Hi, I'd like a new kit for the catalogue we send to model shops and flying clubs: a radio-controlled electric airplane for 3D aerobatics, the sort that hangs on its propeller. Club members want something for small fields that they can glue together at home and mend after a bad evening. Plan on 3,000 kits a year. Our cost should stay under 75 euros without battery and transmitter.

It has to fly level at 8 m/s, and its thrust should be at least 1.5 times its weight so that it can climb out of a hover. Give it 30° of control movement each way on every surface, and strength for 5 g upright or inverted. I want five minutes of mostly hovering per charge. Ready to fly it should weigh no more than 550 g, and be no more than 1.1 m in span or length so it goes in a car in one piece. People launch it by hand and land it on grass. They also fly at dusk, so it needs lights.

Power is 11.1 V and about 170 W. It must take the battery we already stock: 1300 mAh, 70 x 34 x 22 mm, 105 g, with an XT30 plug on a 100 mm lead. Pilots like the balance point in different places, so let them adjust it without adding lead. It also has to take our six-channel 5 V receiver, 36 x 22 x 10 mm. The kit ships in our flat carton, 550 mm long inside, so nothing rigid can be longer than that. How you make it and who supplies it are up to you.

**Design reasoning**

## What slow flight and 5 g ask for

I size the wing, its braces and the hover at the 550 g limit, a weight of 5.4 N. With 0.236 m² of wing and a lift coefficient of 0.8, level flight needs √(2 × 5.4 / (1.2 × 0.236 × 0.8)) = 6.9 m/s, inside the 8 m/s asked. That area fits a 990 mm span.

At 5 g the wings carry 27 N, or 13.5 N a side, centred about 263 mm from the middle. The other cases are full control throw, motor thrust and a landing on grass.

## Crossed sheets instead of a hollow body

| Option | For | Against |
|---|---|---|
| Moulded foam shell | fast to build | a metal tool for every large piece, at only 3,000 a year |
| Box of flat sheet | stiff in twist | at station 300, 578 mm of sheet round the section |
| Cross of flat sheets | 289 mm for the same outline; easily mended | soft in twist, floppy wing |

The cross wins on mass and tool cost, and its two faults can be cured locally. All sheets are 5 mm foamed polypropylene of 40 kg/m³, or 200 g/m². About half a square metre makes 100 g. Board of twice that density would add another 100 g, so the grade is fixed.

Dovetails split the long plates. The longest piece is then 498 mm, which leaves 26 mm of padding at each end of the carton.

## Keeping a 5 mm wing straight

Two 4 x 1 carbon strips per wing, standing on edge, are the obvious spars. Alone they would let the tip rise about 100 mm at 5 g (13.5 N over 434 mm, EI 1.3 N m²). Much deeper spars don't fit in the sheet, so I brace the wing from the keel.

On each side a V of two 4 mm square carbon tubes, 303 long, rises at 13° to a plywood gusset on each spar, 298 mm out. If one tube took a whole side, it would carry 13.5 × 263/298 / 0.222 = 54 N. In a 9 g pull at full speed that grows to 97 N. A 3 mm tube would buckle at about 77 N (π²EI/L², E 120 GPa); this one, with its 3 mm bore, holds about 220 N.

All four tubes end in two plywood yokes, glued face to face in one keel notch. With separate anchorages, one spar could rise while the other sank and the wing would twist. Here the yokes tie front to rear as well as left to right.

## Boom, tail and hinges

Two foam strips at 45° close the lower corners of the boom, turning an open cross into closed cells that resist twist. Carbon rods of 1.5 mm run from the keel to the tail spar.

Every control surface hangs on 18 mm fibre tape, with a 45° bevel on the other face. Tape is light, has no play and costs little. Carbon tubes stiffen the surfaces.

## One servo for two ailerons

Two aileron servos would allow separate trims but cost another unit and lead. One stronger servo on the centreline, with a double arm, drives both. This is the main saving towards the 75 euros.

Air loads below assume 30 Pa spread evenly over a fully deflected surface, which is 7 m/s. The propeller's wash is faster than that in a hover, about 2 × √(4.7/(2 × 1.2 × 0.0324)) = 15.5 m/s, so the tail servos still need a test there. Over the whole rudder it would ask 0.027 × (15.5/7)² = 0.13 N m, and over the whole elevator 0.048 × (15.5/7)² = 0.24 N m, both above the rated 0.08; the share it covers of each must be worked out first, and stronger servos fitted if need be.

| Axis | Needs | Gets |
|---|---|---|
| Propeller | 111 W at the shaft for 1.5 × 4.7 N, the weight at the 476 g I expect | 0.10 N m × 1,257 rad/s = 126 W if nothing held it back; 113 W as the controller holds the draw to 170 W |
| Both ailerons | 0.058 N m at each hinge; through the rods' levers at full throw, 0.058 × (22.5/13.5 + 11.4/17.5) = 0.134 N m | 0.12 N m rated, 0.24 peak |
| Elevator | 0.048 N m | 0.08 N m rated, 0.15 peak |
| Rudder | 0.027 N m | 0.08 N m rated, 0.15 peak |

The aileron rods work in space, so they have ball links at both ends. The 1.8 mm wire buckles at 55 N; a stalled servo can push about 20 N near the end of travel. The tail rods are 3 x 2 carbon tubes, stiff enough to run without guides. The longer one buckles at about 14 N, against 11 N from a stalled servo at full throw. That margin is thin, so the rod must take 11 N in a push test, or get a guide halfway.

An outrunner motor of 1400 rpm/V turns an 8 x 4 inch propeller directly in its own two ball bearings. A gearbox would add mass and something to break.

## What each piece is made of

| Pieces | Material | Process | What it asks of the shape |
|---|---|---|---|
| Plates, wings, tail, control surfaces, boom strips | foam | steel-rule die, then routing where needed | one thickness; grooves and bevels in one face |
| Spars, stiffeners, braces, tail rods | carbon fibre | bought lengths | straight, constant section |
| Yokes, gussets, battery tray | plywood | laser cutting | flat outlines with slots |
| Motor socket | PA6 | injection moulding | drafted gussets, 2 mm wall |
| Servo arms, horns | PA6-GF30 | injection moulding | simple parting |
| Aileron rods, rod ends | stainless spring steel 301 | cut wire; aileron threads rolled | straight |
| Speed controller board | FR4 | surface mounting | parts on one side |
| Heat sink | aluminium 6063-T6 | sawn extrusion | constant section |

The motor socket has a firewall and four angle gussets that clasp the crossed plates. A plywood firewall with loose corner blocks would be cheaper in tools, but the builder would have to glue it square.

Motor, propeller adapter, servos, receiver, ball links, clevises, plugs and light strips are bought.

## The battery sets the balance

The pack lies on hook-and-loop tape under a strap, on a tray to the left of the keel. Three strap places and 17 mm of shift either way give it 102 mm of travel. That moves the balance point 102 × 105/476 = 23 mm.

The controller and receiver sit on the right. The battery cable passes through a keel notch to a socket beside the pack, so pulling the plug doesn't load the board. Four channels fly the airplane; channels 5 and 6 feed the lights.

## Building and mending

1. Join the flat plates, wings and tailplane on a table, and glue in the carbon.
2. Tape on the ailerons and elevator.
3. Add the lower plate, tray, boom strips, yokes, gussets and braces, then the upper plate and rudder.
4. Glue on the motor socket; fit servos and rods.
5. Screw in the motor; add electronics, lights and battery. The propeller goes on with the battery unplugged, as a motor that starts by mistake could cut the builder's hand. The battery's plug goes in last.

Torn foam is glued like the kit's own joints, with contact adhesive for polypropylene on primed faces. The servos are held with hot-melt, which peels off. The aileron servo comes out through a window in the upper plate with its arm on. Four screws and three plugs release the motor.

## Check against the brief

| Target | Verdict |
|---|---|
| 1.1 m span and length | Met: 990 mm over the lights, 997 mm from spinner to rudder |
| 550 g | To be tested: my budget is 435 g, but the tally with leads and glue is about 476 g |
| 550 mm carton | Met: longest piece 498 mm |
| Level flight at 8 m/s | To be tested: 6.9 m/s calculated at 550 g |
| Thrust 1.5 × weight | To be tested: about 7.6 N if 60% of shaft power becomes useful thrust, which is 1.63 × at 476 g but only 1.4 × at the 550 g limit; held to 170 W it gives 7.6 × (170/189)^⅔ = 7.1 N, or 1.52 × and 1.3 ×; 1.5 × then allows 7.1 / (1.5 × 9.81) = 0.482 kg, so stronger servos may add only about 6 g in all |
| Five minutes | To be tested: about 17 × (5.4/7.6)^1.5 = 10.2 A in the hover at 550 g, so 6.1 minutes on 80% of the pack |
| 30° each way | Met in slow flight: the least is 37°, aileron down; not shown for the tail in a hover's wash; missed on low rates, which halve the throws above 7 m/s |
| 5 g | To be tested: the braces hold on paper; spars, foam and glue need a proof load, which I set at 9 g |
| 11.1 V, 170 W | Met by a limit in the controller, which measures the pack's voltage and current and holds the draw to 170 W: 170/11.1 = 15.3 A, or 170/12.6 = 13.5 A on a fresh pack. Without it full throttle may take 17 A, or 189 W, and a fresh pack about 20 A, which is all the controller is rated for and more than the motor's 205 W. The limit leaves 126 × 170/189 = 113 W at the shaft |
| Stock battery, adjustable balance, receiver | Met: the tray takes the 70 x 34 x 22 mm pack and gives 23 mm of balance; the 36 x 22 x 10 mm receiver has room on the keel; the 100 mm lead has at most 55 mm to span, as at its rearmost place the pack is turned round so that its lead reaches the socket |
| Lights | Met: wings and body, 1.7 W |
| Hand launch, grass landings | To be tested; a grip clear of the propeller and rods must be settled first |
| 75 euros | Not costed; three servos, die-cut sheet, tape hinges and bought carbon serve it, but quotes for parts, dies and moulds are needed |

Weak spots, of which I accept only the last:

- Full throw is for slow flight. At 7 m/s the ailerons already need slightly more than their servo's rated torque, so above that the pilot must switch to low rates. At the 8 m/s asked that misses the 30°, so the aileron servo must be rated for at least 0.134 × (8/7)² = 0.175 N m; its size, mass and price have to be worked out. The 5 V supply of 3 A must grow with it, as stalled servos and lights would draw about 1 × 0.175/0.12 + 2 × 0.65 + 0.35 = 3.1 A.
- A hard pull above about 15 m/s can exceed 5 g. The propeller's pitch allows about 20 m/s (0.102 m × 200 turns a second); inverted, the 5 × (20/15)² = 9 g there could press a brace with 54 × 9/5 = 97 N, which is why the tubes are 4 mm. A wing that folds can fall on someone, so the proof load is 9 g, or 13.5 × 9/5 = 24 N a side, upright and inverted. The top speed must still be measured, and the proof load raised if it passes 20 m/s.
- There is no undercarriage, and the propeller reaches 16 mm below the keel. The motor must be stopped before landing, but a blade that stops pointing down can still strike. This stays open: if blades break in the landing tests, the keel needs a skid at least 17 mm deep.
- The ailerons move further up than down, 50° against 37°.

The model that follows doesn't have the stronger aileron servo and its larger 5 V supply yet. They hold up its release, and so do the proof load, the measured top speed, the tail servos' torque in the wash and the cost.

design.py (build123d, millimetres) builds the pieces and their assembly, and ends with product, the parts list, where each made piece names the folder of its shop programs. Part 1 of 3:

FILE: design.py
"""Flat foam 3D aerobatic airplane, 990 span: outrunner, three servos, hanging on its propeller."""
import math
from functools import cache

from build123d import *


# Airframe coordinates: x to the right wing, station aft from the propeller plane, depth toward the belly.
LENGTH = 978                                    # propeller plane to the heel of the rudder
AIR = Plane((0, 0, LENGTH), (1, 0, 0), (0, 1, 0)).location
SHEET = 5                                       # plain foamed polypropylene board of 40 kg/m3
FACE = SHEET / 2
FLAT = Pos(0, 0, -FACE)                         # flat sheets: x, station, z from the top face
UPRIGHT = Plane((FACE, 0, 0), (0, 1, 0), (-1, 0, 0)).location   # upright sheets: station, height, z from the right face

PLY = 1.5                                       # birch aircraft plywood

# Flat fuselage plate
NOSE, NOTCH_HALF, NOTCH_FLOOR = 26, 25.5, 49.5
COWL = [(64, NOSE, 20), (72, 80, 200), (72, 160, 400)]          # x, station, radius
WING_ROOT, WAIST, TAIL_ROOT = (70, 191), (54, 458), (30, 769)
FLAT_SPLICE, TAIL_SPLICE = 490, 735             # the kit packs in 500
DOVE_NECK, DOVE_HEAD, DOVE_LENGTH = 16, 21, 14  # half widths and length of a splice's dovetail
TAB, TAB_LEAD = 20, 1                           # length and lead-in chamfer
UPPER_TABS = [100, 170, 350, 420, 545, 640, 775]
LOWER_TABS = [135, 295, 385, 455, 590, 690, 809]
NOSE_SLIT = ((11, 98), (11, 152), 2)            # beside the upper plate: its ends and width
WING_TAB = (268, 36, 8, 3)                      # locates a wing panel: station, length, depth, taper

# Wing and tail
HALF_SPAN, TIP_LEAD, TIP_RADIUS = 494, 210, 3
HINGE_ROOT, HINGE_TIP = (60, 356), (HALF_SPAN, 326)
AILERON_ROOT_TRAIL, AILERON_TIP_TRAIL, AILERON_GAP = 470, 400, 3
HINGE_GAP, BEVEL = 1, 4.5                       # 45 degree bevel on the side away from the tape
TAIL_HALF, TAIL_TIP_LEAD, TAIL_TIP_RADIUS, TAIL_FILLET = 225, 801, 12, 22
ELEVATOR_HINGE, ELEVATOR_TIP_TRAIL = 837, 925
ELEVATOR_CORNER, ELEVATOR_NOTCH = (76, 938), (21, 867)
RUDDER_HINGE = 872

# Side view: station, height or depth, radius
COWL_TOP = [(NOSE, 52, 20), (262, 62, 80)]
CANOPY, FIN_ROOT, FIN_TOP = (375, 106, 160), (765, 48, 50), (843, 165, 15)      # heights
CHIN = [(NOSE, 58, 24), (170, 85, 300)]
KEEL, STERN_DEPTH = (400, 85, 1000), 66
RUDDER_TOP_TRAIL, RUDDER_HEEL = (945, 160, 12), (LENGTH + 2, -50, 16)           # heights
UPPER_SPLICE, LOWER_SPLICE = 470, 510
ELEVATOR_WINDOW = (827, 28)                     # where it starts, and its half height
ARM_WINDOW = (220, 262, 38)                     # the aileron arm swings through the upper plate, and the servo lifts out, height
SERVO_NOTCH, LEAD_NOTCH, NOTCH_DEPTH = (226, 266), (176, 194), 15
BOOM_START, BOOM_LENGTH, BOOM_WIDE = 376, 394, 35   # strips at 45 degrees that close the tail boom to a tube

# Carbon, glued in grooves from below and from the left
STRIP_WIDE, STRIP_HIGH, GROOVE_RUNOUT = 1, 4, 1     # strips stand on edge
MAIN_SPAR, REAR_SPAR, SPAR_LENGTH, SPAR_JOINER_LENGTH = 216, 320, 485, 116
SPARS = (MAIN_SPAR, REAR_SPAR)
TUBE_D, TUBE_BORE, TUBE_GROOVE = 4, 3, 4.05     # in the control surfaces
STIFFENER_X, STIFFENER_START, STIFFENER_LENGTH, STIFFENER_HIGH = 8, 330, 490, 3
TAIL_SPAR, TAIL_SPAR_LENGTH = 826, 400
JOINER_LENGTH, RUDDER_SPAR_FOOT, RUDDER_SPAR_LENGTH = 400, 55, 210
RIB_START, RIB_LENGTH = 5, 100                  # along the side of an aileron's horn, from the hinge
AILERON_SPAR_LENGTH, AILERON_SPAR_AIM = 360, 8  # from the rib's end toward a point so far behind the hinge at the tip
FIN_POST, FIN_POST_RAKE, FIN_POST_FOOT, FIN_POST_LENGTH = 812, 14, 66, 220      # station in the tailplane; length below it

# Wing braces: a V of square carbon tubes on each side, from two plywood yokes glued face to face on the keel to a plywood gusset on each spar.
# All four meet at one place, so the spars can't roll against each other and twist the wing
BRACE_SIDE, BRACE_BORE, BRACE_LENGTH, BRACE_ANGLE = 4, 3, 303, 13
BRACE_INSET, BRACE_END_DEPTH = 6, 6             # its inner end from the centreline; its outer end below the wing's middle plane
BRACE_RUN = 300                                 # between the floors of its slots, seen from ahead
JAW_LONG, JAW_LIP, JAW_PLAY, JAW_LEAD = 18, 4, 0.15, 0.5                        # the slots that it is glued in
GUSSET_TONGUE = (-24, 12)                       # along the spar, from the brace's end
YOKE_TOP, YOKE_NOTCH, YOKE_SOLE = 12, 5, 16     # above the braces' crossing; width at the keel's edge
YOKE_PLY = 3

# Tail braces: rods from the keel to either side of the tail spar
TAIL_BRACE_D, TAIL_BRACE_HOLE, TAIL_BRACE_LENGTH, TAIL_BRACE_SEAT = 1.5, 1.55, 206, 11
TAIL_BRACE_DEPTH, TAIL_BRACE_X = 60, 180

TAPE_WIDE, TAPE_THICK = 18, 0.15                # hinges

# Motor: 2212 outrunner, M3 holes 16 and 19 apart, 3.17 shaft
MOTOR_BACK, MOTOR_D, MOTOR_LENGTH, SHAFT_D, SHAFT_OUT = 44, 27.7, 26, 3.17, 12
MOTOR_HOLES = [(8, 0), (0, 9.5), (-8, 0), (0, -9.5)]
MOTOR_BASE_HIGH, BELL_START, BELL_BORE, STATOR_D, STATOR_Z, STATOR_HIGH = 5, 6, 25.6, 22, 8, 12
BEARING_D, BEARING_WIDE, BEARING_Z = 7, 3, (0.5, 18)
MOTOR_CLOCK, LEAD_ANGLE, LEAD_HIGH, PHASE_PITCH = 45, 68, 3, 2.4
CROSS_THICK, CROSS_CIRCLE, CROSS_HUB_D, CROSS_ARM, CROSS_BORE, CROSS_HOLE = 1.5, 34, 26, 8, 8, 3.2
SOCKET_D, SOCKET_END, SOCKET_WALL = 46, 80, 2
FLANGE_ROOT, DRAFT, BOSS_D, BOSS_PILOT, BOSS_OUT, BOSS_IN = 2.1, 0.55, 6.4, 2.3, 2, 5
ROOT_FILLET = 0.5

# Propeller 8 x 4 inch, on an M5 collet adapter. It turns anticlockwise seen from ahead, so its drag tightens the right-hand nut
PROP_PITCH, HUB_D, HUB_HIGH, HUB_BORE, EDGE_LAND = 102, 13.5, 9, 5.1, 0.6
BLADE = [(4.5, 8, 3.4, 24), (10, 9.5, 3.2, 30), (18, 14, 2.9, 33), (28, 19.5, 2.6, None), (40, 22.5, 2.3, None), (54, 22, 2, None),
         (68, 19.5, 1.7, None), (81, 16, 1.4, None), (91, 12.5, 1.2, None), (98, 8.5, 1, None), (101.5, 4, 0.9, None)]   # radius, chord, thickness, angle at the root
STEM_D, STEM_LENGTH, THREAD_LENGTH, CONE_D, CONE_LENGTH = 5, 19, 9, 7.4, 8
COLLET_BACK, COLLET_BORE, COLLET_BORE_DEEP, SLIT_WIDE, SLIT_DEEP = 16.5, 3.18, 11.5, 0.5, 9
DRIVER_D, DRIVER_TAIL_D, DRIVER_LENGTH, DRIVER_RIM, DRIVER_BORE = 13, 9, 10.5, 3, 5.2
NUT_D, NUT_LENGTH, NUT_BARREL, NUT_TIP, TOMMY_D, TOMMY_Z = 11, 15, 3, 2, 2, 11.8
NUT_THREAD, NUT_DRILLED = 7, 8.7

# 9 g servo, 20-tooth spline; z from the underside of its lugs
SERVO_LONG, SERVO_WIDE, SERVO_LUGS, SERVO_BELOW = 22.2, 11.8, 32.2, 16
LUG_THICK, SERVO_DECK, SERVO_TURRET, SPLINE_TOP, ARM_TOP, SERVO_LEAD_Z = 2.5, 6.7, 10.6, 13.6, 15, -11.5
SPLINE_D, SPLINE_ROOT, SPLINE_TEETH = 4.8, 4.4, 20
POCKET_LONG, POCKET_WIDE = 22.4, 12
AILERON_SERVO = 244
ELEVATOR_SERVO, RUDDER_SERVO = (410, 54), (350, 24.5)       # station and depth
ARM_THICK, ARM_HUB_D, ARM_HUB_HIGH, ARM_TIP_D, LINK_HOLE = 3, 7.6, 4.1, 5.6, 2.15
KEY_ROOM = 20                                   # over an arm's screw, for a 1.5 hexagon key
AILERON_ARM, ARM_SWEEP = 24, 12
TAIL_ARM = 20

# Horns and rods
HORN_THICK, HORN_FOOT, HORN_FLANGE, HORN_PAD, HORN_TIP_D = 1.5, (10.5, 27), 5.8, 1.2, 6     # side view
TONGUE, TONGUE_DEEP, HORN_SLOT_DEEP, HORN_HOLE_PITCH = (13, 25), 3.8, 4, 5
AILERON_HORN, AILERON_HORN_X, HORN_SKEW = 25, 89, 30
TAIL_HORN = 20
BALL_D, BALL_WIDE, BALL_NECK, EYE_D, EYE_WIDE, SHANK_D, SHANK_END, SHANK_TAPPED = 4.8, 6.4, 2.9, 7.2, 2, 3.6, 14, 8   # M2 ball link
WIRE_D, WIRE_THREAD, WIRE_INSET = 1.8, 8, 8
LINK_THREAD_D, LINK_PITCH = 2, 0.4              # M2, rolled up from the wire
ROD_D, ROD_BORE = 3, 2                          # carbon tube, stiff enough without guides
ROD_END_D, ROD_END_LENGTH, ROD_END_CHAMFER = 1.9, 42, 0.3       # steel wire that takes the set screw
ROD_END_GLUED, ROD_OVERHANG = 20, 8             # in the tube; beyond the connector
STOPPER_D, STOPPER_HIGH, STOPPER_ROD_Z, STOPPER_HOLE, STUD_D = 5, 6.5, 2, 2.1, 2
STOPPER_TAPPED, STOPPER_DRILLED = 4.3, 5.1      # M3
CLIP_GROOVE_D, CLIP_THICK, CLIP_PLAY, CLIP_COLLAR = 1.5, 0.4, 0.25, 1    # DIN 6799 1.5
CLEVIS_SIDE, CLEVIS_SLOT, CLEVIS_THROAT, CLEVIS_LENGTH = 5, HORN_THICK + 0.4, 10, 22
CLEVIS_SOCKET_D, CLEVIS_SOCKET, CLEVIS_LEAD = 3.1, 10, 0.4
PIN_D, PIN_HOLE, PIN_HEAD_D, PIN_HEAD_HIGH = 2, 1.92, 3.5, 0.8

AILERON_THROW, TAIL_THROW = 42, 45              # of the aileron servo; of the elevator and rudder
AILERON_LIMITS = (-37, 50.5)                    # down and up
AILERON_SERVO_POSE, RUDDER_POSE = 25, 4

# Battery: 3S 1300 mAh, on hook-and-loop tape and under a strap. Three places for the strap, and the pack's shift under it,
# set the balance point from 25 to 34% of the mean chord
PACK, PACK_GRAMS = (70, 34, 22), 105
STRAP_PLACES, PACK_SHIFT, PACK_DEPTH = [136, 170, 204], 17, 40
PACK_STATION = STRAP_PLACES[1]
TRAY_WIDE, TRAY_EAR, TRAY_RADIUS = 44, 8, 3
GRIP_WIDE, HOOK_THICK, LOOP_THICK, LOOP_LENGTH = 25, 1, 1.5, 64  # the two tapes as mated
STRAP_WIDE, STRAP_THICK, TRAY_SLOT, STRAP_WINDOW = 13, 1.2, (15, 2), (16, 40)
STRAP_SPREAD = PACK[1] + STRAP_THICK

# Boards, on adhesive pads; x runs aft
BOARD, PAD_THICK, SLEEVE_WALL = 1.2, 2, 0.2
PAD_SIZE, PAD_RADIUS = (24, 20), 2
ESC_SIZE, ESC_AT, ESC_SLEEVE = (72, 28), (30, 98), (25, 55, 3.6)     # sleeve: from, to, room over the board
PHASE_Y, BULLET_X, BULLET_D, BULLET_PIN, BULLET_LONG = [-9, 0, 9], 0.8, 4.5, 3.5, 7.5    # 3.5 bullets
FET_X, FET_Y, FET_SIDE, FET_HIGH = 15, 2.15, 3.3, 1                            # PowerPAK 1212-8, either side of a phase's line
SINK_X, SINK_LONG, SINK_WIDE, SINK_BASE, SINK_TAPE = 9.5, 14, 27, 1.2, 0.25
SINK_FINS, SINK_FIN, SINK_HIGH = 8, 1, 5
XT30_PITCH, XT30_BODY, XT30_X = 5, (9, 9.9, 5.2), -52                           # XT30U; the pair hangs beside the pack
BATTERY_PADS, BATTERY_HOLE = [(67.5, -1.2 + side * XT30_PITCH / 2) for side in (-1, 1)], 2      # minus and plus
THROTTLE_PADS, WIRE_HOLE = [(x, -11.2) for x in (63.5, 66, 68.5)], 1
RX_SIZE, RX_AT, RX_CASE = (36, 22), (280, 35), (11, 7)              # case: where it starts behind the pins, and its height
PIN_PITCH, PIN_SIDE, HEADER_X, HEADER_HIGH, PLUG_HIGH, CHANNELS = 2.54, 0.64, 5.3, 2.5, 14, 6           # servo plugs
ANTENNA_X, ANTENNA_LENGTH = 26, 31              # a quarter wave at 2.4 GHz
CORE_D, CORE_PITCH, LIGHT_CORE_D = 1, 1.3, 0.7   # signal leads
PHASE_WIRE_D, BATTERY_WIRE_D = 2.3, 2.8         # silicone, 18 and 16 AWG
PACK_LEAD_Y = 11                                # the power and balance leads leave either side of the pack's middle
BALANCE_PLUG, BALANCE_PITCH, BALANCE_LEAD = (7.6, 4.1, 12.3), 2.5, 22     # JST XH, 4 poles
PLUG_GRIP = 0.03                                # by which sprung contacts are closer than their pins

# Night lights on the sheets' edges
LED_WIDE, LED_BACK, LED_HIGH, LED_CHIP, LED_PITCH = 2.7, 0.3, 0.7, 2, 25
WING_LED_START, WING_LED_END, BODY_LED = 76, 322, (362, 728)
LED_TABS, LED_TAB_WIDE, LED_TAB_DEEP = (476, 308), 24, 14   # x on the leading edge, station on the tip


def along(a, b, u):
    """The second coordinate of the line a-b where its first is u."""
    return a[1] + (b[1] - a[1]) * (u - a[0]) / (b[0] - a[0])


def half_width(station):
    a, b = (WING_ROOT, WAIST) if station <= WAIST[1] else (WAIST, TAIL_ROOT)
    return along(a[::-1], b[::-1], station)


def flipped(corners, side=-1):
    return [(side * c[0], *c[1:]) for c in corners]


def both_sides(right):
    return right + flipped(right)[::-1]


def profile(corners):
    """A face from corners (u, v) or (u, v, radius)."""
    with BuildSketch() as sketch:
        Polygon(*[c[:2] for c in corners], align=None)
        for u, v, radius in (c for c in corners if len(c) > 2):
            fillet(sketch.vertices().sort_by_distance((u, v, 0))[0], radius)
    face = sketch.face()
    return face if face.normal_at().Z > 0 else -face


def window(u0, u1, v0, v1):
    return [(u0, v0), (u1, v0), (u1, v1), (u0, v1)]


# ---------------------------------------------------------------- places

HINGE_SWEEP = math.degrees(math.atan2(HINGE_ROOT[1] - HINGE_TIP[1], HINGE_TIP[0] - HINGE_ROOT[0]))
LEAD_SWEEP = math.degrees(math.atan2(TIP_LEAD - WING_ROOT[1], HALF_SPAN - WING_ROOT[0]))
BALL_Z = ARM_TOP + BALL_WIDE / 2
BALL_OFFSET = (BALL_WIDE + HORN_THICK) / 2
ROD_Z = ARM_TOP + STOPPER_ROD_Z
ELEVATOR_ROD_X = -FACE - ROD_Z
RUDDER_ROD_DEPTH = RUDDER_SERVO[1] + ROD_Z
ROD_START = ROD_END_LENGTH - ROD_OVERHANG - ROD_END_GLUED       # from the connector to the tube
TUBE_AFT = TONGUE[0] - TUBE_D / 2                               # from a tail hinge to the tube that its horn bears on
BRACE_REACH = (BRACE_INSET + BRACE_RUN) * math.cos(math.radians(BRACE_ANGLE))
BRACE_CROSSING = BRACE_END_DEPTH + (BRACE_INSET + BRACE_RUN) * math.sin(math.radians(BRACE_ANGLE))
BRACE_SWEEP = math.degrees(math.atan2((REAR_SPAR - MAIN_SPAR - BRACE_SIDE) / 2, BRACE_RUN - JAW_LONG / 2))
BRACE_END_PLAY = (BRACE_RUN / math.cos(math.radians(BRACE_SWEEP)) - BRACE_LENGTH) / 2
YOKE_STATION = (MAIN_SPAR + REAR_SPAR + STRIP_WIDE + PLY) / 2   # midway between the gussets

MOTOR_PLACE = Plane((0, MOTOR_BACK, 0), (1, 0, 0), (0, -1, 0)).location * Rot(0, 0, MOTOR_CLOCK)
AILERON_SERVO_PLACE = Plane((0, AILERON_SERVO, -FACE), (0, -1, 0), (0, 0, -1)).location
ELEVATOR_SERVO_PLACE = Plane((-FACE, *ELEVATOR_SERVO), (0, 1, 0), (-1, 0, 0)).location
RUDDER_SERVO_PLACE = Plane((0, *RUDDER_SERVO), (0, 1, 0), (0, 0, 1)).location
ELEVATOR_AXIS = Axis((0, ELEVATOR_HINGE, -FACE), (1, 0, 0))
RUDDER_AXIS = Axis((FACE, RUDDER_HINGE, 0), (0, 0, -1))
ELEVATOR_HORN_PLACE = Plane((ELEVATOR_ROD_X, ELEVATOR_HINGE, FACE), (0, 1, 0), (1, 0, 0)).location
RUDDER_HORN_PLACE = Plane((FACE, RUDDER_HINGE, RUDDER_ROD_DEPTH), (0, 1, 0), (0, 0, -1)).location


def nose_place(station):
    """On the thrust line, z forward."""
    return Plane((0, station, 0), (1, 0, 0), (0, -1, 0)).location


def point(place, *xyz):
    return (place * Pos(*xyz)).position


def swung(axis, angle):
    return Pos(axis.position) * Location((0, 0, 0), axis.direction, angle) * Pos(-axis.position)


def hinge_station(x):
    return along(HINGE_ROOT, HINGE_TIP, abs(x))


def aileron_axis(side):
    """A positive turn lifts the trailing edge."""
    sweep = math.radians(HINGE_SWEEP)
    return Axis((side * HINGE_ROOT[0], HINGE_ROOT[1], -FACE), (-math.cos(sweep), side * math.sin(sweep), 0))


def aileron_horn_place(side):
    """The horn stands in line with its rod, and its ball lies over the hinge."""
    skew = math.radians(HORN_SKEW)
    aft, outward = Vector(side * math.sin(skew), math.cos(skew), 0), Vector(side * math.cos(skew), -math.sin(skew), 0)
    seat = Vector(side * AILERON_HORN_X, hinge_station(AILERON_HORN_X), -FACE) - outward * BALL_OFFSET
    return Plane(seat, aft, outward * -side).location


def horn_ball_place(side, lift):
    """At the ball's centre, z away from the horn."""
    return swung(aileron_axis(side), lift) * aileron_horn_place(side) * Pos(0, AILERON_HORN, -side * BALL_OFFSET) * Rot(90 + 90 * side, 0, 0)


def arm_ball_place(side, turn):
    return AILERON_SERVO_PLACE * Rot(0, 0, turn - side * (90 - ARM_SWEEP)) * Pos(AILERON_ARM, 0, BALL_Z)


def solved(gap, low, high):
    """Where gap changes its sign."""
    for _ in range(40):
        mid = (low + high) / 2
        low, high = (mid, high) if gap(mid) * gap(low) > 0 else (low, mid)
    return mid


def aileron_span(side, turn, lift):
    return (horn_ball_place(side, lift).position - arm_ball_place(side, turn).position).length


AILERON_LINK = aileron_span(1, 0, 0)


@cache
def aileron_lift(side, turn=AILERON_SERVO_POSE):
    return solved(lambda lift: aileron_span(side, turn, lift) - AILERON_LINK, -60, 70)


def link_end_places(side):
    """The two ball link sockets of a rod, x along it; each eye is square to its ball's bolt at mid throw."""
    arm, horn = arm_ball_place(side, AILERON_SERVO_POSE).position, horn_ball_place(side, aileron_lift(side)).position
    way = (horn - arm).normalized()
    bolts = Plane(arm_ball_place(side, 0)).z_dir, Plane(horn_ball_place(side, 0)).z_dir
    return [Plane(at, way * sign, bolt - way * bolt.dot(way)).location for at, sign, bolt in zip((arm, horn), (1, -1), bolts)]


def tail_pins(name, turn, swing):
    """The arm's place, and the two ends of the rod."""
    if name == "elevator":
        arm, horn = ELEVATOR_SERVO_PLACE * Rot(0, 0, 90 + turn), swung(ELEVATOR_AXIS, swing) * ELEVATOR_HORN_PLACE * Pos(0, TAIL_HORN - SHEET, 0)
    else:
        arm, horn = RUDDER_SERVO_PLACE * Rot(0, 0, turn - 90), swung(RUDDER_AXIS, swing) * RUDDER_HORN_PLACE * Pos(0, TAIL_HORN, 0)
    return arm, point(arm, TAIL_ARM, 0, ROD_Z), horn.position


def tail_span(name, turn=0, swing=0):
    _, front, rear = tail_pins(name, turn, swing)
    return (rear - front).length


@cache
def tail_turn(name, swing):
    return solved(lambda turn: tail_span(name, turn, swing) - tail_span(name), -70, 70)


def tail_link(name, swing):
    """Places of the arm, the screw connector and the clevis; x of the last two runs aft along the rod."""
    arm, front, rear = tail_pins(name, tail_turn(name, swing), swing)
    way, up = rear - front, Plane(arm).z_dir
    return arm, Plane(point(arm, TAIL_ARM, 0, ARM_TOP), way, up).location, Plane(rear, way, up).location


def rod_length(name):
    return math.floor(tail_span(name) - ROD_START - CLEVIS_LENGTH + CLEVIS_SOCKET)


def brace_frame(spar, side):
    """The plywood's plane, against the spar's rear face: x outboard, y toward the belly."""
    return Plane((0, spar + (STRIP_WIDE + PLY + side * PLY) / 2, 0), (side, 0, 0), (0, -side, 0)).location


def yoke_place(side):
    """Between the two yokes, where the braces' lines cross: x outboard, y toward the belly."""
    return Plane((0, YOKE_STATION, BRACE_CROSSING), (side, 0, 0), (0, -side, 0)).location


def wing_brace_place(spar, side):
    """It starts beside its twin, and crosses its gusset in the middle of the slot."""
    toward = side if spar == MAIN_SPAR else -side
    return yoke_place(side) * Rot(0, 0, -BRACE_ANGLE) * Pos(BRACE_INSET, 0, toward * BRACE_SIDE / 2) * Rot(0, 90 - toward * BRACE_SWEEP, 0) * Pos(0, 0, BRACE_END_PLAY)


def tail_brace_line(side):
    """Where a tail brace crosses the keel, and where it enters the tailplane beside the spar."""
    station = TAIL_SPAR + side * (STRIP_WIDE + TAIL_BRACE_D) / 2
    return Vector(0, station, TAIL_BRACE_DEPTH), Vector(side * TAIL_BRACE_X, station, FACE)


def tail_brace_place(side):
    keel, seat = tail_brace_line(side)
    way = (keel - seat).normalized()
    return Plane(seat - way * (TAIL_BRACE_SEAT - 0.5), z_dir=way).location


def boom_strip_place(side):
    """Its bevels lie on the flat and the lower plate."""
    out = FACE + (BOOM_WIDE / 2 + SHEET - BEVEL) / math.sqrt(2)
    return Plane((side * out, BOOM_START, out), (0, 1, 0), (-side, 0, -1)).location


def onward(a, b, length):
    """The point so far from a toward b."""
    return tuple(u + (v - u) * length / math.dist(a, b) for u, v in zip(a, b))


def extended(a, b, more=GROOVE_RUNOUT):
    return onward(a, b, -more), onward(b, a, -more)


def beside_horn(side, aft, outboard):
    """A point of an aileron, from where its horn's middle plane meets the hinge."""
    spot = point(aileron_horn_place(side), aft, 0, -side * outboard)
    return spot.X, spot.Y


def aileron_rib_line(side):
    return [beside_horn(side, RIB_START + u, (HORN_THICK + STRIP_WIDE) / 2) for u in (0, RIB_LENGTH)]


def aileron_spar_line(side):
    """The rib carries the spar's inner end and the hinge its outer end, so the air load bends it and hardly twists the foam."""
    start = beside_horn(side, RIB_START + RIB_LENGTH - TUBE_D, HORN_THICK / 2 + STRIP_WIDE + 0.5)
    return start, onward(start, (side * HALF_SPAN, HINGE_TIP[1] + AILERON_SPAR_AIM), AILERON_SPAR_LENGTH)


JOINER_LINE = [(side * JOINER_LENGTH / 2, ELEVATOR_HINGE + TUBE_AFT) for side in (-1, 1)]
RUDDER_SPAR_LINE = [(RUDDER_HINGE + TUBE_AFT, u - RUDDER_SPAR_FOOT) for u in (0, RUDDER_SPAR_LENGTH)]
FIN_POST_LINE = [(FIN_POST + u * math.sin(math.radians(FIN_POST_RAKE)), u * math.cos(math.radians(FIN_POST_RAKE))) for u in (-FIN_POST_FOOT, FIN_POST_LENGTH - FIN_POST_FOOT)]


# ---------------------------------------------------------------- foam sheets

def flat_dovetail(station):
    return [(DOVE_NECK, station), (DOVE_HEAD, station + DOVE_LENGTH)]


def upright_dovetail(station, edge):
    """From the joint with the flat plate out to the sheet's edge."""
    mid = (FACE + edge) / 2
    return [(station, FACE), (station, mid - DOVE_NECK), (station + DOVE_LENGTH, mid - DOVE_HEAD),
            (station + DOVE_LENGTH, mid + DOVE_HEAD), (station, mid + DOVE_NECK), (station, edge)]


def seat_edge(tabs, start, end, notches=()):
    """An upright plate's edge on the flat plate, running aft, with its chamfered tabs and its notches."""
    spans = [(s - TAB / 2, s + TAB / 2) for s in tabs if start < s < end]
    steps = [[(a, FACE), (a, TAB_LEAD - FACE), (a + TAB_LEAD, -FACE), (b - TAB_LEAD, -FACE), (b, TAB_LEAD - FACE), (b, FACE)] for a, b in spans]
    steps += [[(a, FACE), (a, h), (b, h), (b, FACE)] for a, b, h in notches]
    return [corner for step in sorted(steps) for corner in step]


def wing_tab():
    station, long, deep, taper = WING_TAB
    a, b, tip = station - long / 2, station + long / 2, half_width(station) - deep
    return [(half_width(a), a), (tip, a + taper), (tip, b - taper), (half_width(b), b)]


def below(corners):
    return [(c[0], -c[1], *c[2:]) for c in corners]


def tab_slots(start, end):
    return [window(-FACE, FACE, s - TAB / 2, s + TAB / 2) for s in sorted(UPPER_TABS + LOWER_TABS) if start < s < end]


def spar_groove(station, x0, x1, beside=0):
    """Wider by what is glued beside the spar: on its rear face, or on its front face if negative."""
    return (x0, station + beside / 2), (x1, station + beside / 2), STRIP_WIDE + abs(beside), STRIP_HIGH


def stiffener_grooves(start, end):
    start, end = max(start, STIFFENER_START - GROOVE_RUNOUT), min(end, STIFFENER_START + STIFFENER_LENGTH + GROOVE_RUNOUT)
    return [((x, start), (x, end), STRIP_WIDE, STIFFENER_HIGH) for x in (-STIFFENER_X, STIFFENER_X)]


def horn_slot(place, sheet_place, deep=SHEET):
    ends = [point(sheet_place.inverse() * place, u, 0, 0) for u in TONGUE]
    return (ends[0].X, ends[0].Y), (ends[1].X, ends[1].Y), HORN_THICK, deep


def tail_brace_slot(side):
    return spar_groove(TAIL_SPAR, side * (TAIL_BRACE_X - 4), side * (TAIL_BRACE_X + TAIL_BRACE_SEAT), side * TAIL_BRACE_D)


def keel_holes():
    lines = [[point(UPRIGHT.inverse(), p) for p in tail_brace_line(side)] for side in (1, -1)]
    ways = [(keel, (seat - keel).normalized()) for keel, seat in lines]
    return [(keel - way * (FACE / abs(way.Z)), way, SHEET + 2) for keel, way in ways]


def front_plate():
    reach, joiner = WING_ROOT[0] + GROOVE_RUNOUT, SPAR_JOINER_LENGTH / 2 + GROOVE_RUNOUT
    aft_end = AILERON_SERVO + POCKET_WIDE / 2
    return dict(
        outline=both_sides([(NOTCH_HALF, NOTCH_FLOOR), (NOTCH_HALF, NOSE), *COWL, WING_ROOT, *wing_tab(), WAIST, (half_width(FLAT_SPLICE), FLAT_SPLICE), *flat_dovetail(FLAT_SPLICE)]),
        windows=tab_slots(0, FLAT_SPLICE) + [window(-POCKET_WIDE / 2, POCKET_WIDE / 2, aft_end - POCKET_LONG, aft_end)],
        grooves=[*(spar_groove(spar, -reach, reach) for spar in SPARS), *(spar_groove(spar, -joiner, joiner, STRIP_WIDE) for spar in SPARS),
                 *stiffener_grooves(0, FLAT_SPLICE + DOVE_LENGTH + 2), (*NOSE_SLIT, SHEET)])


def rear_plate():
    return dict(
        outline=both_sides([*flat_dovetail(FLAT_SPLICE)[::-1], (half_width(FLAT_SPLICE), FLAT_SPLICE), (half_width(TAIL_SPLICE), TAIL_SPLICE), *flat_dovetail(TAIL_SPLICE)]),
        windows=tab_slots(FLAT_SPLICE, TAIL_SPLICE),
        grooves=stiffener_grooves(FLAT_SPLICE + DOVE_LENGTH - 2, TAIL_SPLICE + DOVE_LENGTH + 2))


def tailplane():
    reach = TAIL_SPAR_LENGTH / 2 + GROOVE_RUNOUT
    return dict(
        outline=both_sides([*flat_dovetail(TAIL_SPLICE)[::-1], (half_width(TAIL_SPLICE), TAIL_SPLICE), (*TAIL_ROOT, TAIL_FILLET),
                            (TAIL_HALF, TAIL_TIP_LEAD, TAIL_TIP_RADIUS), (TAIL_HALF, ELEVATOR_HINGE - HINGE_GAP / 2)]),
        windows=tab_slots(TAIL_SPLICE, ELEVATOR_HINGE),
        grooves=[*stiffener_grooves(TAIL_SPLICE + DOVE_LENGTH - 2, ELEVATOR_HINGE), ((-reach, TAIL_SPAR), (reach, TAIL_SPAR), STRIP_WIDE, STIFFENER_HIGH),
                 *(tail_brace_slot(side) for side in (1, -1))])


def wing(side):
    trail = HINGE_ROOT[1] - HINGE_GAP / 2
    return dict(
        outline=flipped([WING_ROOT, (HALF_SPAN, TIP_LEAD, TIP_RADIUS), (HALF_SPAN, HINGE_TIP[1] - HINGE_GAP / 2), (half_width(trail), trail), *wing_tab()[::-1]], side),
        grooves=[*(spar_groove(spar, side * HINGE_ROOT[0], side * (SPAR_LENGTH + GROOVE_RUNOUT)) for spar in SPARS),
                 *(spar_groove(spar, *(side * (BRACE_REACH + x) for x in GUSSET_TONGUE), PLY) for spar in SPARS)])


def aileron(side):
    lead = flipped([(x, hinge_station(x) + HINGE_GAP / 2) for x in (HINGE_ROOT[0] + AILERON_GAP, HALF_SPAN)], side)
    lap = extended(*(beside_horn(side, u, STRIP_WIDE / 2) for u in TONGUE))
    return dict(
        outline=lead + flipped([(HALF_SPAN, AILERON_TIP_TRAIL, 1), (WAIST[0] + AILERON_GAP, AILERON_ROOT_TRAIL, 1)], side), bevels=[lead[::side]],
        grooves=[(*aileron_rib_line(side), STRIP_WIDE, STRIP_HIGH), (*lap, HORN_THICK + STRIP_WIDE, STRIP_HIGH), horn_slot(aileron_horn_place(side), FLAT)],
        flutes=[aileron_spar_line(side)])


def elevator():
    lead = ELEVATOR_HINGE + HINGE_GAP / 2
    return dict(
        outline=both_sides([(TAIL_HALF, lead), (TAIL_HALF, ELEVATOR_TIP_TRAIL, 2), (*ELEVATOR_CORNER, 2), (*ELEVATOR_NOTCH, 2)]),
        bevels=[[(-TAIL_HALF, lead), (TAIL_HALF, lead)]], grooves=[horn_slot(ELEVATOR_HORN_PLACE, FLAT, HORN_SLOT_DEEP)], flutes=[extended(*JOINER_LINE)])


def rudder():
    lead = RUDDER_HINGE + HINGE_GAP / 2
    return dict(
        outline=[(lead, -STERN_DEPTH), RUDDER_HEEL, RUDDER_TOP_TRAIL, (lead, FIN_TOP[1])],
        bevels=[[(lead, FIN_TOP[1]), (lead, -STERN_DEPTH)]], grooves=[horn_slot(RUDDER_HORN_PLACE, UPRIGHT)], flutes=[extended(*RUDDER_SPAR_LINE)])


def boom_strip():
    corners = window(0, BOOM_LENGTH, -BOOM_WIDE / 2, BOOM_WIDE / 2)
    return dict(outline=corners, bevels=[corners[:2], corners[2:]])


UPPER_JOINT = upright_dovetail(UPPER_SPLICE, along(CANOPY, FIN_ROOT, UPPER_SPLICE))
KEEL_LINE = (KEEL, (RUDDER_HINGE, STERN_DEPTH))
LOWER_JOINT = upright_dovetail(LOWER_SPLICE, along(*KEEL_LINE, LOWER_SPLICE))
NOSE_NOTCH = [(NOSE, NOTCH_HALF), (NOTCH_FLOOR, NOTCH_HALF), (NOTCH_FLOOR, FACE)]
POST = RUDDER_HINGE - HINGE_GAP / 2
STERN = [(ELEVATOR_WINDOW[0], FACE), (ELEVATOR_WINDOW[0] + ELEVATOR_WINDOW[1], ELEVATOR_WINDOW[1], 10), (POST, ELEVATOR_WINDOW[1])]


def fin_post_groove(low, high):
    line = [corner[::-1] for corner in FIN_POST_LINE]
    return *((along(*line, height), height) for height in (low, high)), STRIP_WIDE, STRIP_HIGH


def upper_front():
    return dict(outline=[*NOSE_NOTCH, *seat_edge(UPPER_TABS, 0, UPPER_SPLICE, [ARM_WINDOW]), *UPPER_JOINT, CANOPY, *COWL_TOP[::-1]])


def upper_rear():
    return dict(outline=[*UPPER_JOINT[::-1], *seat_edge(UPPER_TABS, UPPER_SPLICE, POST), *STERN, (POST, FIN_TOP[1]), FIN_TOP, FIN_ROOT],
                grooves=[fin_post_groove(0, FIN_POST_LINE[1][1] + GROOVE_RUNOUT)])


def lower_front():
    (es, ed), (rs, rd), half = ELEVATOR_SERVO, RUDDER_SERVO, POCKET_WIDE / 2
    base, floor, lug = rd - SERVO_BELOW, rd + ARM_TOP + KEY_ROOM, (SERVO_LUGS - SERVO_LONG) / 2 + 1
    front, back, lead = rs - half, rs - half + POCKET_LONG, rd + SERVO_LEAD_Z + 4
    rudder_bay = [(front - 12, base), (back, base), (back, rd), (back + lug, rd), (back + lug, floor), (front - lug, floor), (front - lug, rd), (front, rd), (front, lead), (front - 12, lead)]
    strap = [window(s - STRAP_WINDOW[0] / 2, s + STRAP_WINDOW[0] / 2, PACK_DEPTH - STRAP_WINDOW[1] / 2, PACK_DEPTH + STRAP_WINDOW[1] / 2) for s in STRAP_PLACES]
    notches = [(*LEAD_NOTCH, NOTCH_DEPTH), (*SERVO_NOTCH, NOTCH_DEPTH)]
    fore, aft, seat = YOKE_STATION - YOKE_PLY, YOKE_STATION + YOKE_PLY, BRACE_CROSSING - YOKE_NOTCH
    yoke_notch = [(aft, KEEL[1]), (aft, seat), (fore, seat), (fore, KEEL[1])]
    return dict(
        outline=below([*NOSE_NOTCH, *seat_edge(LOWER_TABS, 0, LOWER_SPLICE, notches), *LOWER_JOINT, KEEL, *yoke_notch, *CHIN[::-1]]),
        windows=[below(w) for w in (*strap, window(es - half, es - half + POCKET_LONG, ed - half, ed + half), rudder_bay)])


def lower_rear():
    return dict(outline=below([*LOWER_JOINT[::-1], *seat_edge(LOWER_TABS, LOWER_SPLICE, POST), *STERN, (POST, STERN_DEPTH)]),
                grooves=[fin_post_groove(-along(*KEEL_LINE, FIN_POST) - 2 * GROOVE_RUNOUT, SHEET)], holes=keel_holes())


def run_plane(a, b, z):
    """At a, x toward b."""
    return Plane((*a, z), (b[0] - a[0], b[1] - a[1], 0), (0, 0, 1))


def strip_place(a, b):
    """A carbon strip in a sheet's groove from a to b."""
    return run_plane(a, b, SHEET).location * Pos(math.dist(a, b) / 2, 0, 0)


def tube_place(a, b):
    return run_plane(a, b, SHEET - TUBE_D / 2).location * Rot(0, 90, 0)


def foam_sheet(outline, windows=(), grooves=(), flutes=(), bevels=(), holes=()):
    """A cut sheet. Grooves, round flutes and bevels lie in the face z = SHEET."""
    with BuildPart() as sheet:
        extrude(profile(outline), SHEET)
        for corners in windows:
            extrude(profile(corners), SHEET, mode=Mode.SUBTRACT)
        for a, b, wide, deep in grooves:
            with BuildSketch(run_plane(a, b, SHEET - deep)):
                with Locations((math.dist(a, b) / 2, 0)):
                    SlotCenterToCenter(math.dist(a, b), wide)
            extrude(amount=deep, mode=Mode.SUBTRACT)
        for a, b in flutes:
            run, length = run_plane(a, b, SHEET - TUBE_D / 2), math.dist(a, b)
            with BuildSketch(run):
                with Locations((length / 2, 0)):
                    SlotCenterToCenter(length, TUBE_GROOVE)
            extrude(amount=TUBE_D, mode=Mode.SUBTRACT)
            with BuildSketch(run):
                with Locations((length / 2, 0)):
                    SlotCenterToCenter(length, TUBE_GROOVE)
                split(bisect_by=Plane.XZ)
            revolve(axis=Axis(run.origin, run.x_dir), mode=Mode.SUBTRACT)
        for bevel in bevels:
            run = run_plane(*bevel, SHEET)
            with BuildSketch(Plane(run.origin - run.x_dir * 10, run.y_dir, run.x_dir)):
                Polygon((-1, -BEVEL - 1), (BEVEL + 1, 1), (-1, 1), align=None)
            extrude(amount=math.dist(*bevel) + 20, mode=Mode.SUBTRACT)
        for mouth, way, deep in holes:
            with BuildSketch(Plane(mouth - way * 5, z_dir=way)):
                Circle(TAIL_BRACE_HOLE / 2)
            extrude(amount=deep + 5, mode=Mode.SUBTRACT)
    return sheet.part


def make_front_plate():
    return foam_sheet(**front_plate())


def make_rear_plate():
    return foam_sheet(**rear_plate())


def make_tailplane():
    return foam_sheet(**tailplane())


def make_right_wing():
    return foam_sheet(**wing(1))


def make_left_wing():
    return foam_sheet(**wing(-1))


def make_right_aileron():
    return foam_sheet(**aileron(1))


def make_left_aileron():
    return foam_sheet(**aileron(-1))


def make_elevator():
    return foam_sheet(**elevator())


def make_rudder():
    return foam_sheet(**rudder())


def make_upper_front_plate():
    return foam_sheet(**upper_front())


def make_upper_rear_plate():
    return foam_sheet(**upper_rear())


def make_lower_front_plate():
    return foam_sheet(**lower_front())


def make_lower_rear_plate():
    return foam_sheet(**lower_rear())


def make_boom_strip():
    return foam_sheet(**boom_strip())


# ---------------------------------------------------------------- carbon, its fittings, tape and lights

def make_carbon_strip(length, high):
    with BuildPart() as strip:
        Box(length, STRIP_WIDE, high, align=(Align.CENTER, Align.CENTER, Align.MAX))
    return strip.part


def make_carbon_rod(d, length, bore=0):
    with BuildPart() as rod:
        with BuildSketch():
            Circle(d / 2)
            if bore:
                Circle(bore / 2, mode=Mode.SUBTRACT)
        extrude(amount=length)
    return rod.part


def make_wing_brace():
    with BuildPart() as tube:
        with BuildSketch():
            Rectangle(BRACE_SIDE, BRACE_SIDE)
            Circle(BRACE_BORE / 2, mode=Mode.SUBTRACT)
        extrude(amount=BRACE_LENGTH)
    return tube.part


def jaw(floor, way):
    """Corners round a brace's slot, from the upper lip to the lower; the slot opens outboard (1) or inboard (-1)."""
    half, mouth, slant = (BRACE_SIDE + JAW_PLAY) / 2, floor + way * JAW_LONG, math.radians(BRACE_ANGLE)
    lip = [(mouth, half + JAW_LIP), (mouth, half + JAW_LEAD), (mouth - way * JAW_LEAD, half), (floor, half)]
    return [(u * math.cos(slant) + v * math.sin(slant), v * math.cos(slant) - u * math.sin(slant)) for u, v in below(lip) + lip[::-1]]


def make_brace_yoke():
    """Straddles the keel's edge and ties the left brace to the right one; the origin is where their lines cross."""
    with BuildPart() as yoke:
        extrude(profile(both_sides([(FACE, -YOKE_NOTCH), (FACE, JAW_LEAD - YOKE_TOP), (FACE + JAW_LEAD, -YOKE_TOP), *jaw(BRACE_INSET, 1), (YOKE_SOLE / 2, KEEL[1] - BRACE_CROSSING)])), YOKE_PLY)
    return yoke.part


def make_brace_gusset():
    """Its tongue lies in the wing, glued along the spar; the origin is the brace's end."""
    (inner, outer), skin = GUSSET_TONGUE, FACE - BRACE_END_DEPTH
    with BuildPart() as gusset:
        extrude(profile([(outer, skin), (outer, skin - STRIP_HIGH, 1), (inner, skin - STRIP_HIGH, 1), (inner, skin), *jaw(0, -1)[1:], (JAW_LIP, BRACE_SIDE / 2 + JAW_LIP - 1, 3)]), PLY)
    return gusset.part


def make_hinge_tape(length, lift, notch=None):
    """The fold lies on z, the fixed leg along -x; the sticky side faces -y. The fixed leg is cut away over a notch."""
    leg, turn = TAPE_WIDE / 2, math.radians(lift)
    end = (leg * math.cos(turn), leg * math.sin(turn))
    back = (end[0] - TAPE_THICK * math.sin(turn), end[1] + TAPE_THICK * math.cos(turn))
    with BuildPart() as tape:
        with BuildSketch():
            Polygon((-leg, 0), (0, 0), end, back, (-TAPE_THICK * math.tan(turn / 2), TAPE_THICK), (-leg, TAPE_THICK), align=None)
        extrude(amount=length)
        if notch:
            with Locations((HINGE_GAP, 0, notch[0])):
                Box(TAPE_WIDE, TAPE_WIDE, notch[1] - notch[0], align=(Align.MAX, Align.CENTER, Align.MIN), mode=Mode.SUBTRACT)
    return tape.part


def led_chips(run, length):
    count = int(length // LED_PITCH)
    return [run.location * Pos(length / 2 + (k - (count - 1) / 2) * LED_PITCH, -LED_BACK / 2, 0) for k in range(count)]


def make_wing_lights():
    """Round the leading edge and tip of the right wing; turned over for the left."""
    tip = (HALF_SPAN, TIP_LEAD)
    start, end = (WING_LED_START, along(WING_ROOT, tip, WING_LED_START)), (HALF_SPAN, WING_LED_END)
    with BuildPart() as strip:
        with BuildSketch():
            with BuildLine():
                FilletPolyline(start, tip, end, radius=TIP_RADIUS)
                offset(amount=LED_BACK, side=Side.RIGHT)
            make_face()
        extrude(amount=LED_WIDE / 2, both=True)
        with Locations(*led_chips(run_plane(start, tip, 0), math.dist(start, tip)), *led_chips(run_plane(tip, end, 0), math.dist(tip, end))):
            Box(LED_CHIP, LED_HIGH - LED_BACK / 2, LED_CHIP, align=(Align.CENTER, Align.MAX, Align.CENTER))
    return strip.part


def make_body_lights():
    """Along the flat plate's edge, from the aileron's root to the tail."""
    corners = [(half_width(s), s) for s in (BODY_LED[0], WAIST[1], BODY_LED[1])]
    with BuildPart() as strip:
        extrude(profile(corners + [(x + LED_BACK, s) for x, s in corners[::-1]]), LED_WIDE / 2, both=True)
        with Locations(*[chip for a, b in zip(corners, corners[1:]) for chip in led_chips(run_plane(a, b, 0), math.dist(a, b))]):
            Box(LED_CHIP, LED_HIGH - LED_BACK / 2, LED_CHIP, align=(Align.CENTER, Align.MAX, Align.CENTER))
    return strip.part


def make_light_tab():
    """Tape folded round a sheet's edge, over the lights; the edge lies on x, the sheet toward +y."""
    with BuildPart() as tab:
        with BuildSketch(Plane.YZ):
            add(profile([(LED_TAB_DEEP, -FACE - TAPE_THICK), (LED_TAB_DEEP, FACE + TAPE_THICK), (-LED_HIGH - TAPE_THICK, FACE + TAPE_THICK, 0.75), (-LED_HIGH - TAPE_THICK, -FACE - TAPE_THICK, 0.75)]))
            add(profile([(LED_TAB_DEEP, -FACE), (LED_TAB_DEEP, FACE), (-LED_HIGH, FACE, 0.6), (-LED_HIGH, -FACE, 0.6)]), mode=Mode.SUBTRACT)
        extrude(amount=LED_TAB_WIDE / 2, both=True)
    return tab.part


# ---------------------------------------------------------------- motor and its mounts

def turned(corners):
    """A solid of revolution about z from corners (r, z)."""
    with BuildPart() as part:
        with BuildSketch(Plane.XZ):
            add(profile(corners))
        revolve(axis=Axis.Z)
    return part.part


def make_motor_base():
    """Flange, bearing tube and the boot of the three leads."""
    r, seat, tube, (rear, front) = MOTOR_D / 2, BEARING_D / 2, BEARING_D / 2 + 1, BEARING_Z
    with BuildPart() as base:
        add(turned([(seat, 0), (r - 2, 0), (r, 2), (r, MOTOR_BASE_HIGH), (tube + 1, MOTOR_BASE_HIGH), (tube + 1, STATOR_Z), (tube, STATOR_Z), (tube, front + BEARING_WIDE),
                    (seat, front + BEARING_WIDE), (seat, front), (seat - 0.6, front), (seat - 0.6, rear + BEARING_WIDE), (seat, rear + BEARING_WIDE)]))
        with Locations(*MOTOR_HOLES):
            Cylinder(1.5, MOTOR_BASE_HIGH, align=(Align.CENTER, Align.CENTER, Align.MIN), mode=Mode.SUBTRACT)
        with PolarLocations(9.5, 4, 45):
            Cylinder(2.2, MOTOR_BASE_HIGH, align=(Align.CENTER, Align.CENTER, Align.MIN), mode=Mode.SUBTRACT)
        with Locations(Rot(0, 0, LEAD_ANGLE - MOTOR_CLOCK) * Pos(r - 1, 0, LEAD_HIGH)):
            Box(2, 3 * PHASE_PITCH + 0.4, 3)
    return base.part


def make_motor_stator():
    """Twelve laminated teeth, each with its coil."""
    with BuildPart() as stator:
        with BuildSketch(Plane.XY.offset(STATOR_Z)):
            Circle(STATOR_D / 2)
            Circle(STATOR_D / 2 - 0.8, mode=Mode.SUBTRACT)
            with PolarLocations(STATOR_D / 2, 12, 15):
                Rectangle(3, 1.2, mode=Mode.SUBTRACT)
            with PolarLocations(8, 12):
                Rectangle(5, 1.6)
            Circle(6)
            Circle(BEARING_D / 2 + 1, mode=Mode.SUBTRACT)
        extrude(amount=STATOR_HIGH)
        for k in range(12):
            with BuildSketch(Plane.YZ.rotated((0, 0, 30 * k)).offset(6.4)):
                with Locations((0, STATOR_Z + STATOR_HIGH / 2)):
                    SlotOverall(STATOR_HIGH + 3.2, 3.2, rotation=90)
            extrude(amount=3.5)
    return stator.part


def make_motor_bearing():
    with BuildPart() as bearing:
        with BuildSketch():
            Circle(BEARING_D / 2)
            Circle(SHAFT_D / 2 + 0.01, mode=Mode.SUBTRACT)
        extrude(amount=BEARING_WIDE)
    return bearing.part


def make_motor_bell():
    """Spoked bell with its fourteen magnets, shaft and circlip."""
    r, bore, shaft, top, hub = MOTOR_D / 2, BELL_BORE / 2, SHAFT_D / 2, MOTOR_LENGTH, BEARING_Z[1] + BEARING_WIDE + 0.1
    clip = BEARING_Z[0] - 0.1
    with BuildPart() as bell:
        add(turned([(0, -1.2), (shaft, -1.2), (shaft, clip - 0.6), (2.6, clip - 0.6), (2.6, clip), (shaft, clip), (shaft, hub), (2.3, hub), (2.3, hub + 0.6), (4, hub + 0.6), (4, top - 1.6),
                    (r - 5, top - 1.6), (bore, top - 4), (bore, BELL_START), (r, BELL_START), (r, top - 3.5), (r - 4.5, top), (4, top), (3.5, top + 1),
                    (shaft, top + 1), (shaft, top + SHAFT_OUT - 0.3), (shaft - 0.3, top + SHAFT_OUT), (0, top + SHAFT_OUT)]))
        with BuildSketch(Plane.XY.offset(top - 4)) as vents:
            Circle(bore - 1)
            Circle(6, mode=Mode.SUBTRACT)
            with PolarLocations(8, 6):
                Rectangle(10, 2.4, mode=Mode.SUBTRACT)
            fillet(vents.vertices(), 1)
        extrude(amount=5, mode=Mode.SUBTRACT)
        with BuildSketch(Plane.XY.offset(STATOR_Z)):
            with PolarLocations(STATOR_D / 2 + 1.1, 14):
                Rectangle(1.6, 4)
        extrude(amount=STATOR_HIGH)
    return bell.part

def make_cross_mount():
    with BuildPart() as cross:
        with BuildSketch():
            Circle(CROSS_HUB_D / 2)
            SlotCenterToCenter(CROSS_CIRCLE, CROSS_ARM)
            SlotCenterToCenter(CROSS_CIRCLE, CROSS_ARM, rotation=90)
            Circle(CROSS_BORE / 2, mode=Mode.SUBTRACT)
            with Locations(*MOTOR_HOLES):
                Circle(CROSS_HOLE / 2, mode=Mode.SUBTRACT)
            with PolarLocations(CROSS_CIRCLE / 2, 4):
                Circle(CROSS_HOLE / 2, mode=Mode.SUBTRACT)
        extrude(amount=CROSS_THICK)
    return cross.part


def make_motor_socket():
    """Firewall with four angle gussets that clasp the crossed plates; z = 0 is the floor of their notches."""
    long, reach = SOCKET_END - NOTCH_FLOOR, SOCKET_D / 2
    lean = long * math.tan(math.radians(DRAFT))

    def angle(inset):
        a, b, c = FACE + inset, FACE + FLANGE_ROOT - inset, reach - 0.8 - inset
        return profile([(a, a), (c, a), (c, b), (b, b, 1), (b, c), (a, c)])

    with BuildPart() as socket:
        Cylinder(reach, SOCKET_WALL, align=(Align.CENTER, Align.CENTER, Align.MIN))
        for turn in range(0, 360, 90):
            loft([Rot(0, 0, turn) * angle(0), Pos(0, 0, -long) * Rot(0, 0, turn) * angle(lean)])
        for z, high in ((SOCKET_WALL, BOSS_OUT), (0, -BOSS_IN)):
            with BuildSketch(Plane.XY.offset(z)):
                with PolarLocations(CROSS_CIRCLE / 2, 4, MOTOR_CLOCK):
                    Circle(BOSS_D / 2)
            extrude(amount=high, taper=1)
        walls = [face for face in socket.faces().filter_by(Plane.XY) if face.center().Z in (0, SOCKET_WALL)]
        roots = [edge for face in walls for wire in face.inner_wires() for edge in wire.edges()]
        fillet([edge for edge in roots if min(abs(edge.center().X), abs(edge.center().Y)) > FACE + FLANGE_ROOT - 0.1], ROOT_FILLET)     # sharp where the foam lies
        with PolarLocations(CROSS_CIRCLE / 2, 4, MOTOR_CLOCK):
            Cylinder(BOSS_PILOT / 2, 4 * BOSS_IN, mode=Mode.SUBTRACT)
    return socket.part


# ---------------------------------------------------------------- propeller and adapter

CONE_SLOPE = (CONE_D - STEM_D) / 2 / CONE_LENGTH
CONE_START = COLLET_BACK - CONE_LENGTH - HUB_HIGH / 2       # from the driver's face


def blade_section(radius, chord, thick, angle):
    """Points (y, z) of the back and the face of a blade, from the leading to the trailing edge."""
    pitch = math.radians(angle) if angle else math.atan(PROP_PITCH / (2 * math.pi * radius))
    back, face = [], []
    for u in (0, 0.06, 0.16, 0.3, 0.5, 0.75, 1):
        run, full = chord * (0.42 - u), (thick - EDGE_LAND) * 2.6 * math.sqrt(u) * (1 - u)
        y, z = run * math.cos(pitch), run * math.sin(pitch)
        back.append((y, z + EDGE_LAND / 2 + 0.75 * full))
        face.append((y, z - EDGE_LAND / 2 - 0.25 * full))
    return back, face


def make_propeller():
    with BuildPart() as blade:
        for row in BLADE:
            back, face = blade_section(*row)
            with BuildSketch(Plane.YZ.offset(row[0])):
                with BuildLine():
                    Spline(*back)
                    Line(back[-1], face[-1])
                    Spline(*face[::-1])
                    Line(face[0], back[0])
                make_face()
        loft()
    with BuildPart() as propeller:
        with BuildSketch():
            Circle(HUB_D / 2)
        extrude(amount=HUB_HIGH / 2, both=True, taper=1)
        with PolarLocations(0, 2):
            add(blade.part)
        Cylinder(HUB_BORE / 2, HUB_HIGH, mode=Mode.SUBTRACT)
    return propeller.part


def make_collet():
    """z = 0 at the mouth; the nut draws the slit cone into the driver, which closes it on the shaft."""
    stem, tip = STEM_D / 2, CONE_LENGTH + STEM_LENGTH
    with BuildPart() as collet:
        add(turned([(COLLET_BORE / 2, 0), (CONE_D / 2, 0), (stem, CONE_LENGTH), (stem, tip - 0.5), (stem - 0.5, tip), (0, tip), (0, COLLET_BORE_DEEP), (COLLET_BORE / 2, COLLET_BORE_DEEP)]))
        for turn in (0, 90):
            Box(2 * CONE_D, SLIT_WIDE, SLIT_DEEP, rotation=(0, 0, turn), align=(Align.CENTER, Align.CENTER, Align.MIN), mode=Mode.SUBTRACT)
    return collet.part


def make_prop_driver():
    """z = 0 at the face that bears on the hub."""
    bore = DRIVER_BORE / 2
    neck, mouth = CONE_START + (bore - STEM_D / 2) / CONE_SLOPE, STEM_D / 2 + (DRIVER_LENGTH - CONE_START) * CONE_SLOPE
    with BuildPart() as driver:
        add(turned([(bore, 0), (DRIVER_D / 2 - 0.3, 0), (DRIVER_D / 2, -0.3), (DRIVER_D / 2, -DRIVER_RIM), (DRIVER_TAIL_D / 2, -DRIVER_LENGTH), (mouth, -DRIVER_LENGTH), (bore, -neck)]))
    return driver.part


def make_spinner_nut():
    r = NUT_D / 2
    with BuildPart() as nut:
        with BuildSketch(Plane.XZ):
            with BuildLine():
                Polyline((NUT_TIP / 2, NUT_LENGTH), (0, NUT_LENGTH), (0, NUT_DRILLED), (2.1, NUT_DRILLED), (2.1, NUT_THREAD), (STEM_D / 2, NUT_THREAD), (STEM_D / 2, 0), (r, 0), (r, NUT_BARREL))
                TangentArc((r, NUT_BARREL), (NUT_TIP / 2, NUT_LENGTH), tangent=(0, 1))
            make_face()
        revolve(axis=Axis.Z)
        with Locations((0, 0, TOMMY_Z)):
            Cylinder(TOMMY_D / 2, NUT_D, rotation=(90, 0, 0), mode=Mode.SUBTRACT)
    return nut.part


# ---------------------------------------------------------------- servos and linkages

def spline_outline(play=0):
    steps = 2 * SPLINE_TEETH
    radii = [(SPLINE_ROOT if k % 2 else SPLINE_D) / 2 + play for k in range(steps)]
    return profile([(r * math.cos(2 * math.pi * k / steps), r * math.sin(2 * math.pi * k / steps)) for k, r in enumerate(radii)])


def make_servo_case():
    mid = (SERVO_LONG - SERVO_WIDE) / 2
    with BuildPart() as case:
        with BuildSketch(Plane.XY.offset(-SERVO_BELOW)):
            with Locations((mid, 0)):
                RectangleRounded(SERVO_LONG, SERVO_WIDE, 0.8)
        extrude(amount=SERVO_BELOW + SERVO_DECK)
        with BuildSketch():
            with Locations((mid, 0)):
                RectangleRounded(SERVO_LUGS, SERVO_WIDE, 0.8)
                with GridLocations(SERVO_LUGS - 4.6, 1, 2, 1):
                    Circle(1, mode=Mode.SUBTRACT)
                with GridLocations(SERVO_LUGS - 2, 1, 2, 1):
                    Rectangle(2, 1.1, mode=Mode.SUBTRACT)
        extrude(amount=LUG_THICK)
        with BuildSketch(Plane.XY.offset(SERVO_DECK)):
            Circle(SERVO_WIDE / 2 - 0.1)
            with Locations((SERVO_WIDE / 2, 0)):
                Circle(2.8)
        extrude(amount=SERVO_TURRET - SERVO_DECK)
        with Locations((0, 0, SERVO_TURRET)):
            Hole(SPLINE_D / 2 + 0.03, 2)
        with Locations((0, 0, SERVO_TURRET - 2)):
            Cylinder(4.7, 3, align=(Align.CENTER, Align.CENTER, Align.MAX), mode=Mode.SUBTRACT)
    return case.part


def make_servo_output():
    """Last gear, journal and spline."""
    journal = SERVO_TURRET + 0.2
    with BuildPart() as output:
        add(turned([(0, SERVO_TURRET - 4.95), (4.5, SERVO_TURRET - 4.95), (4.5, SERVO_TURRET - 2.05), (SPLINE_D / 2, SERVO_TURRET - 2.05), (SPLINE_D / 2, journal), (0, journal)]))
        extrude(Pos(0, 0, journal) * spline_outline(), SPLINE_TOP - journal)
        with Locations((0, 0, SPLINE_TOP)):
            Hole(1, 5.5)
    return output.part
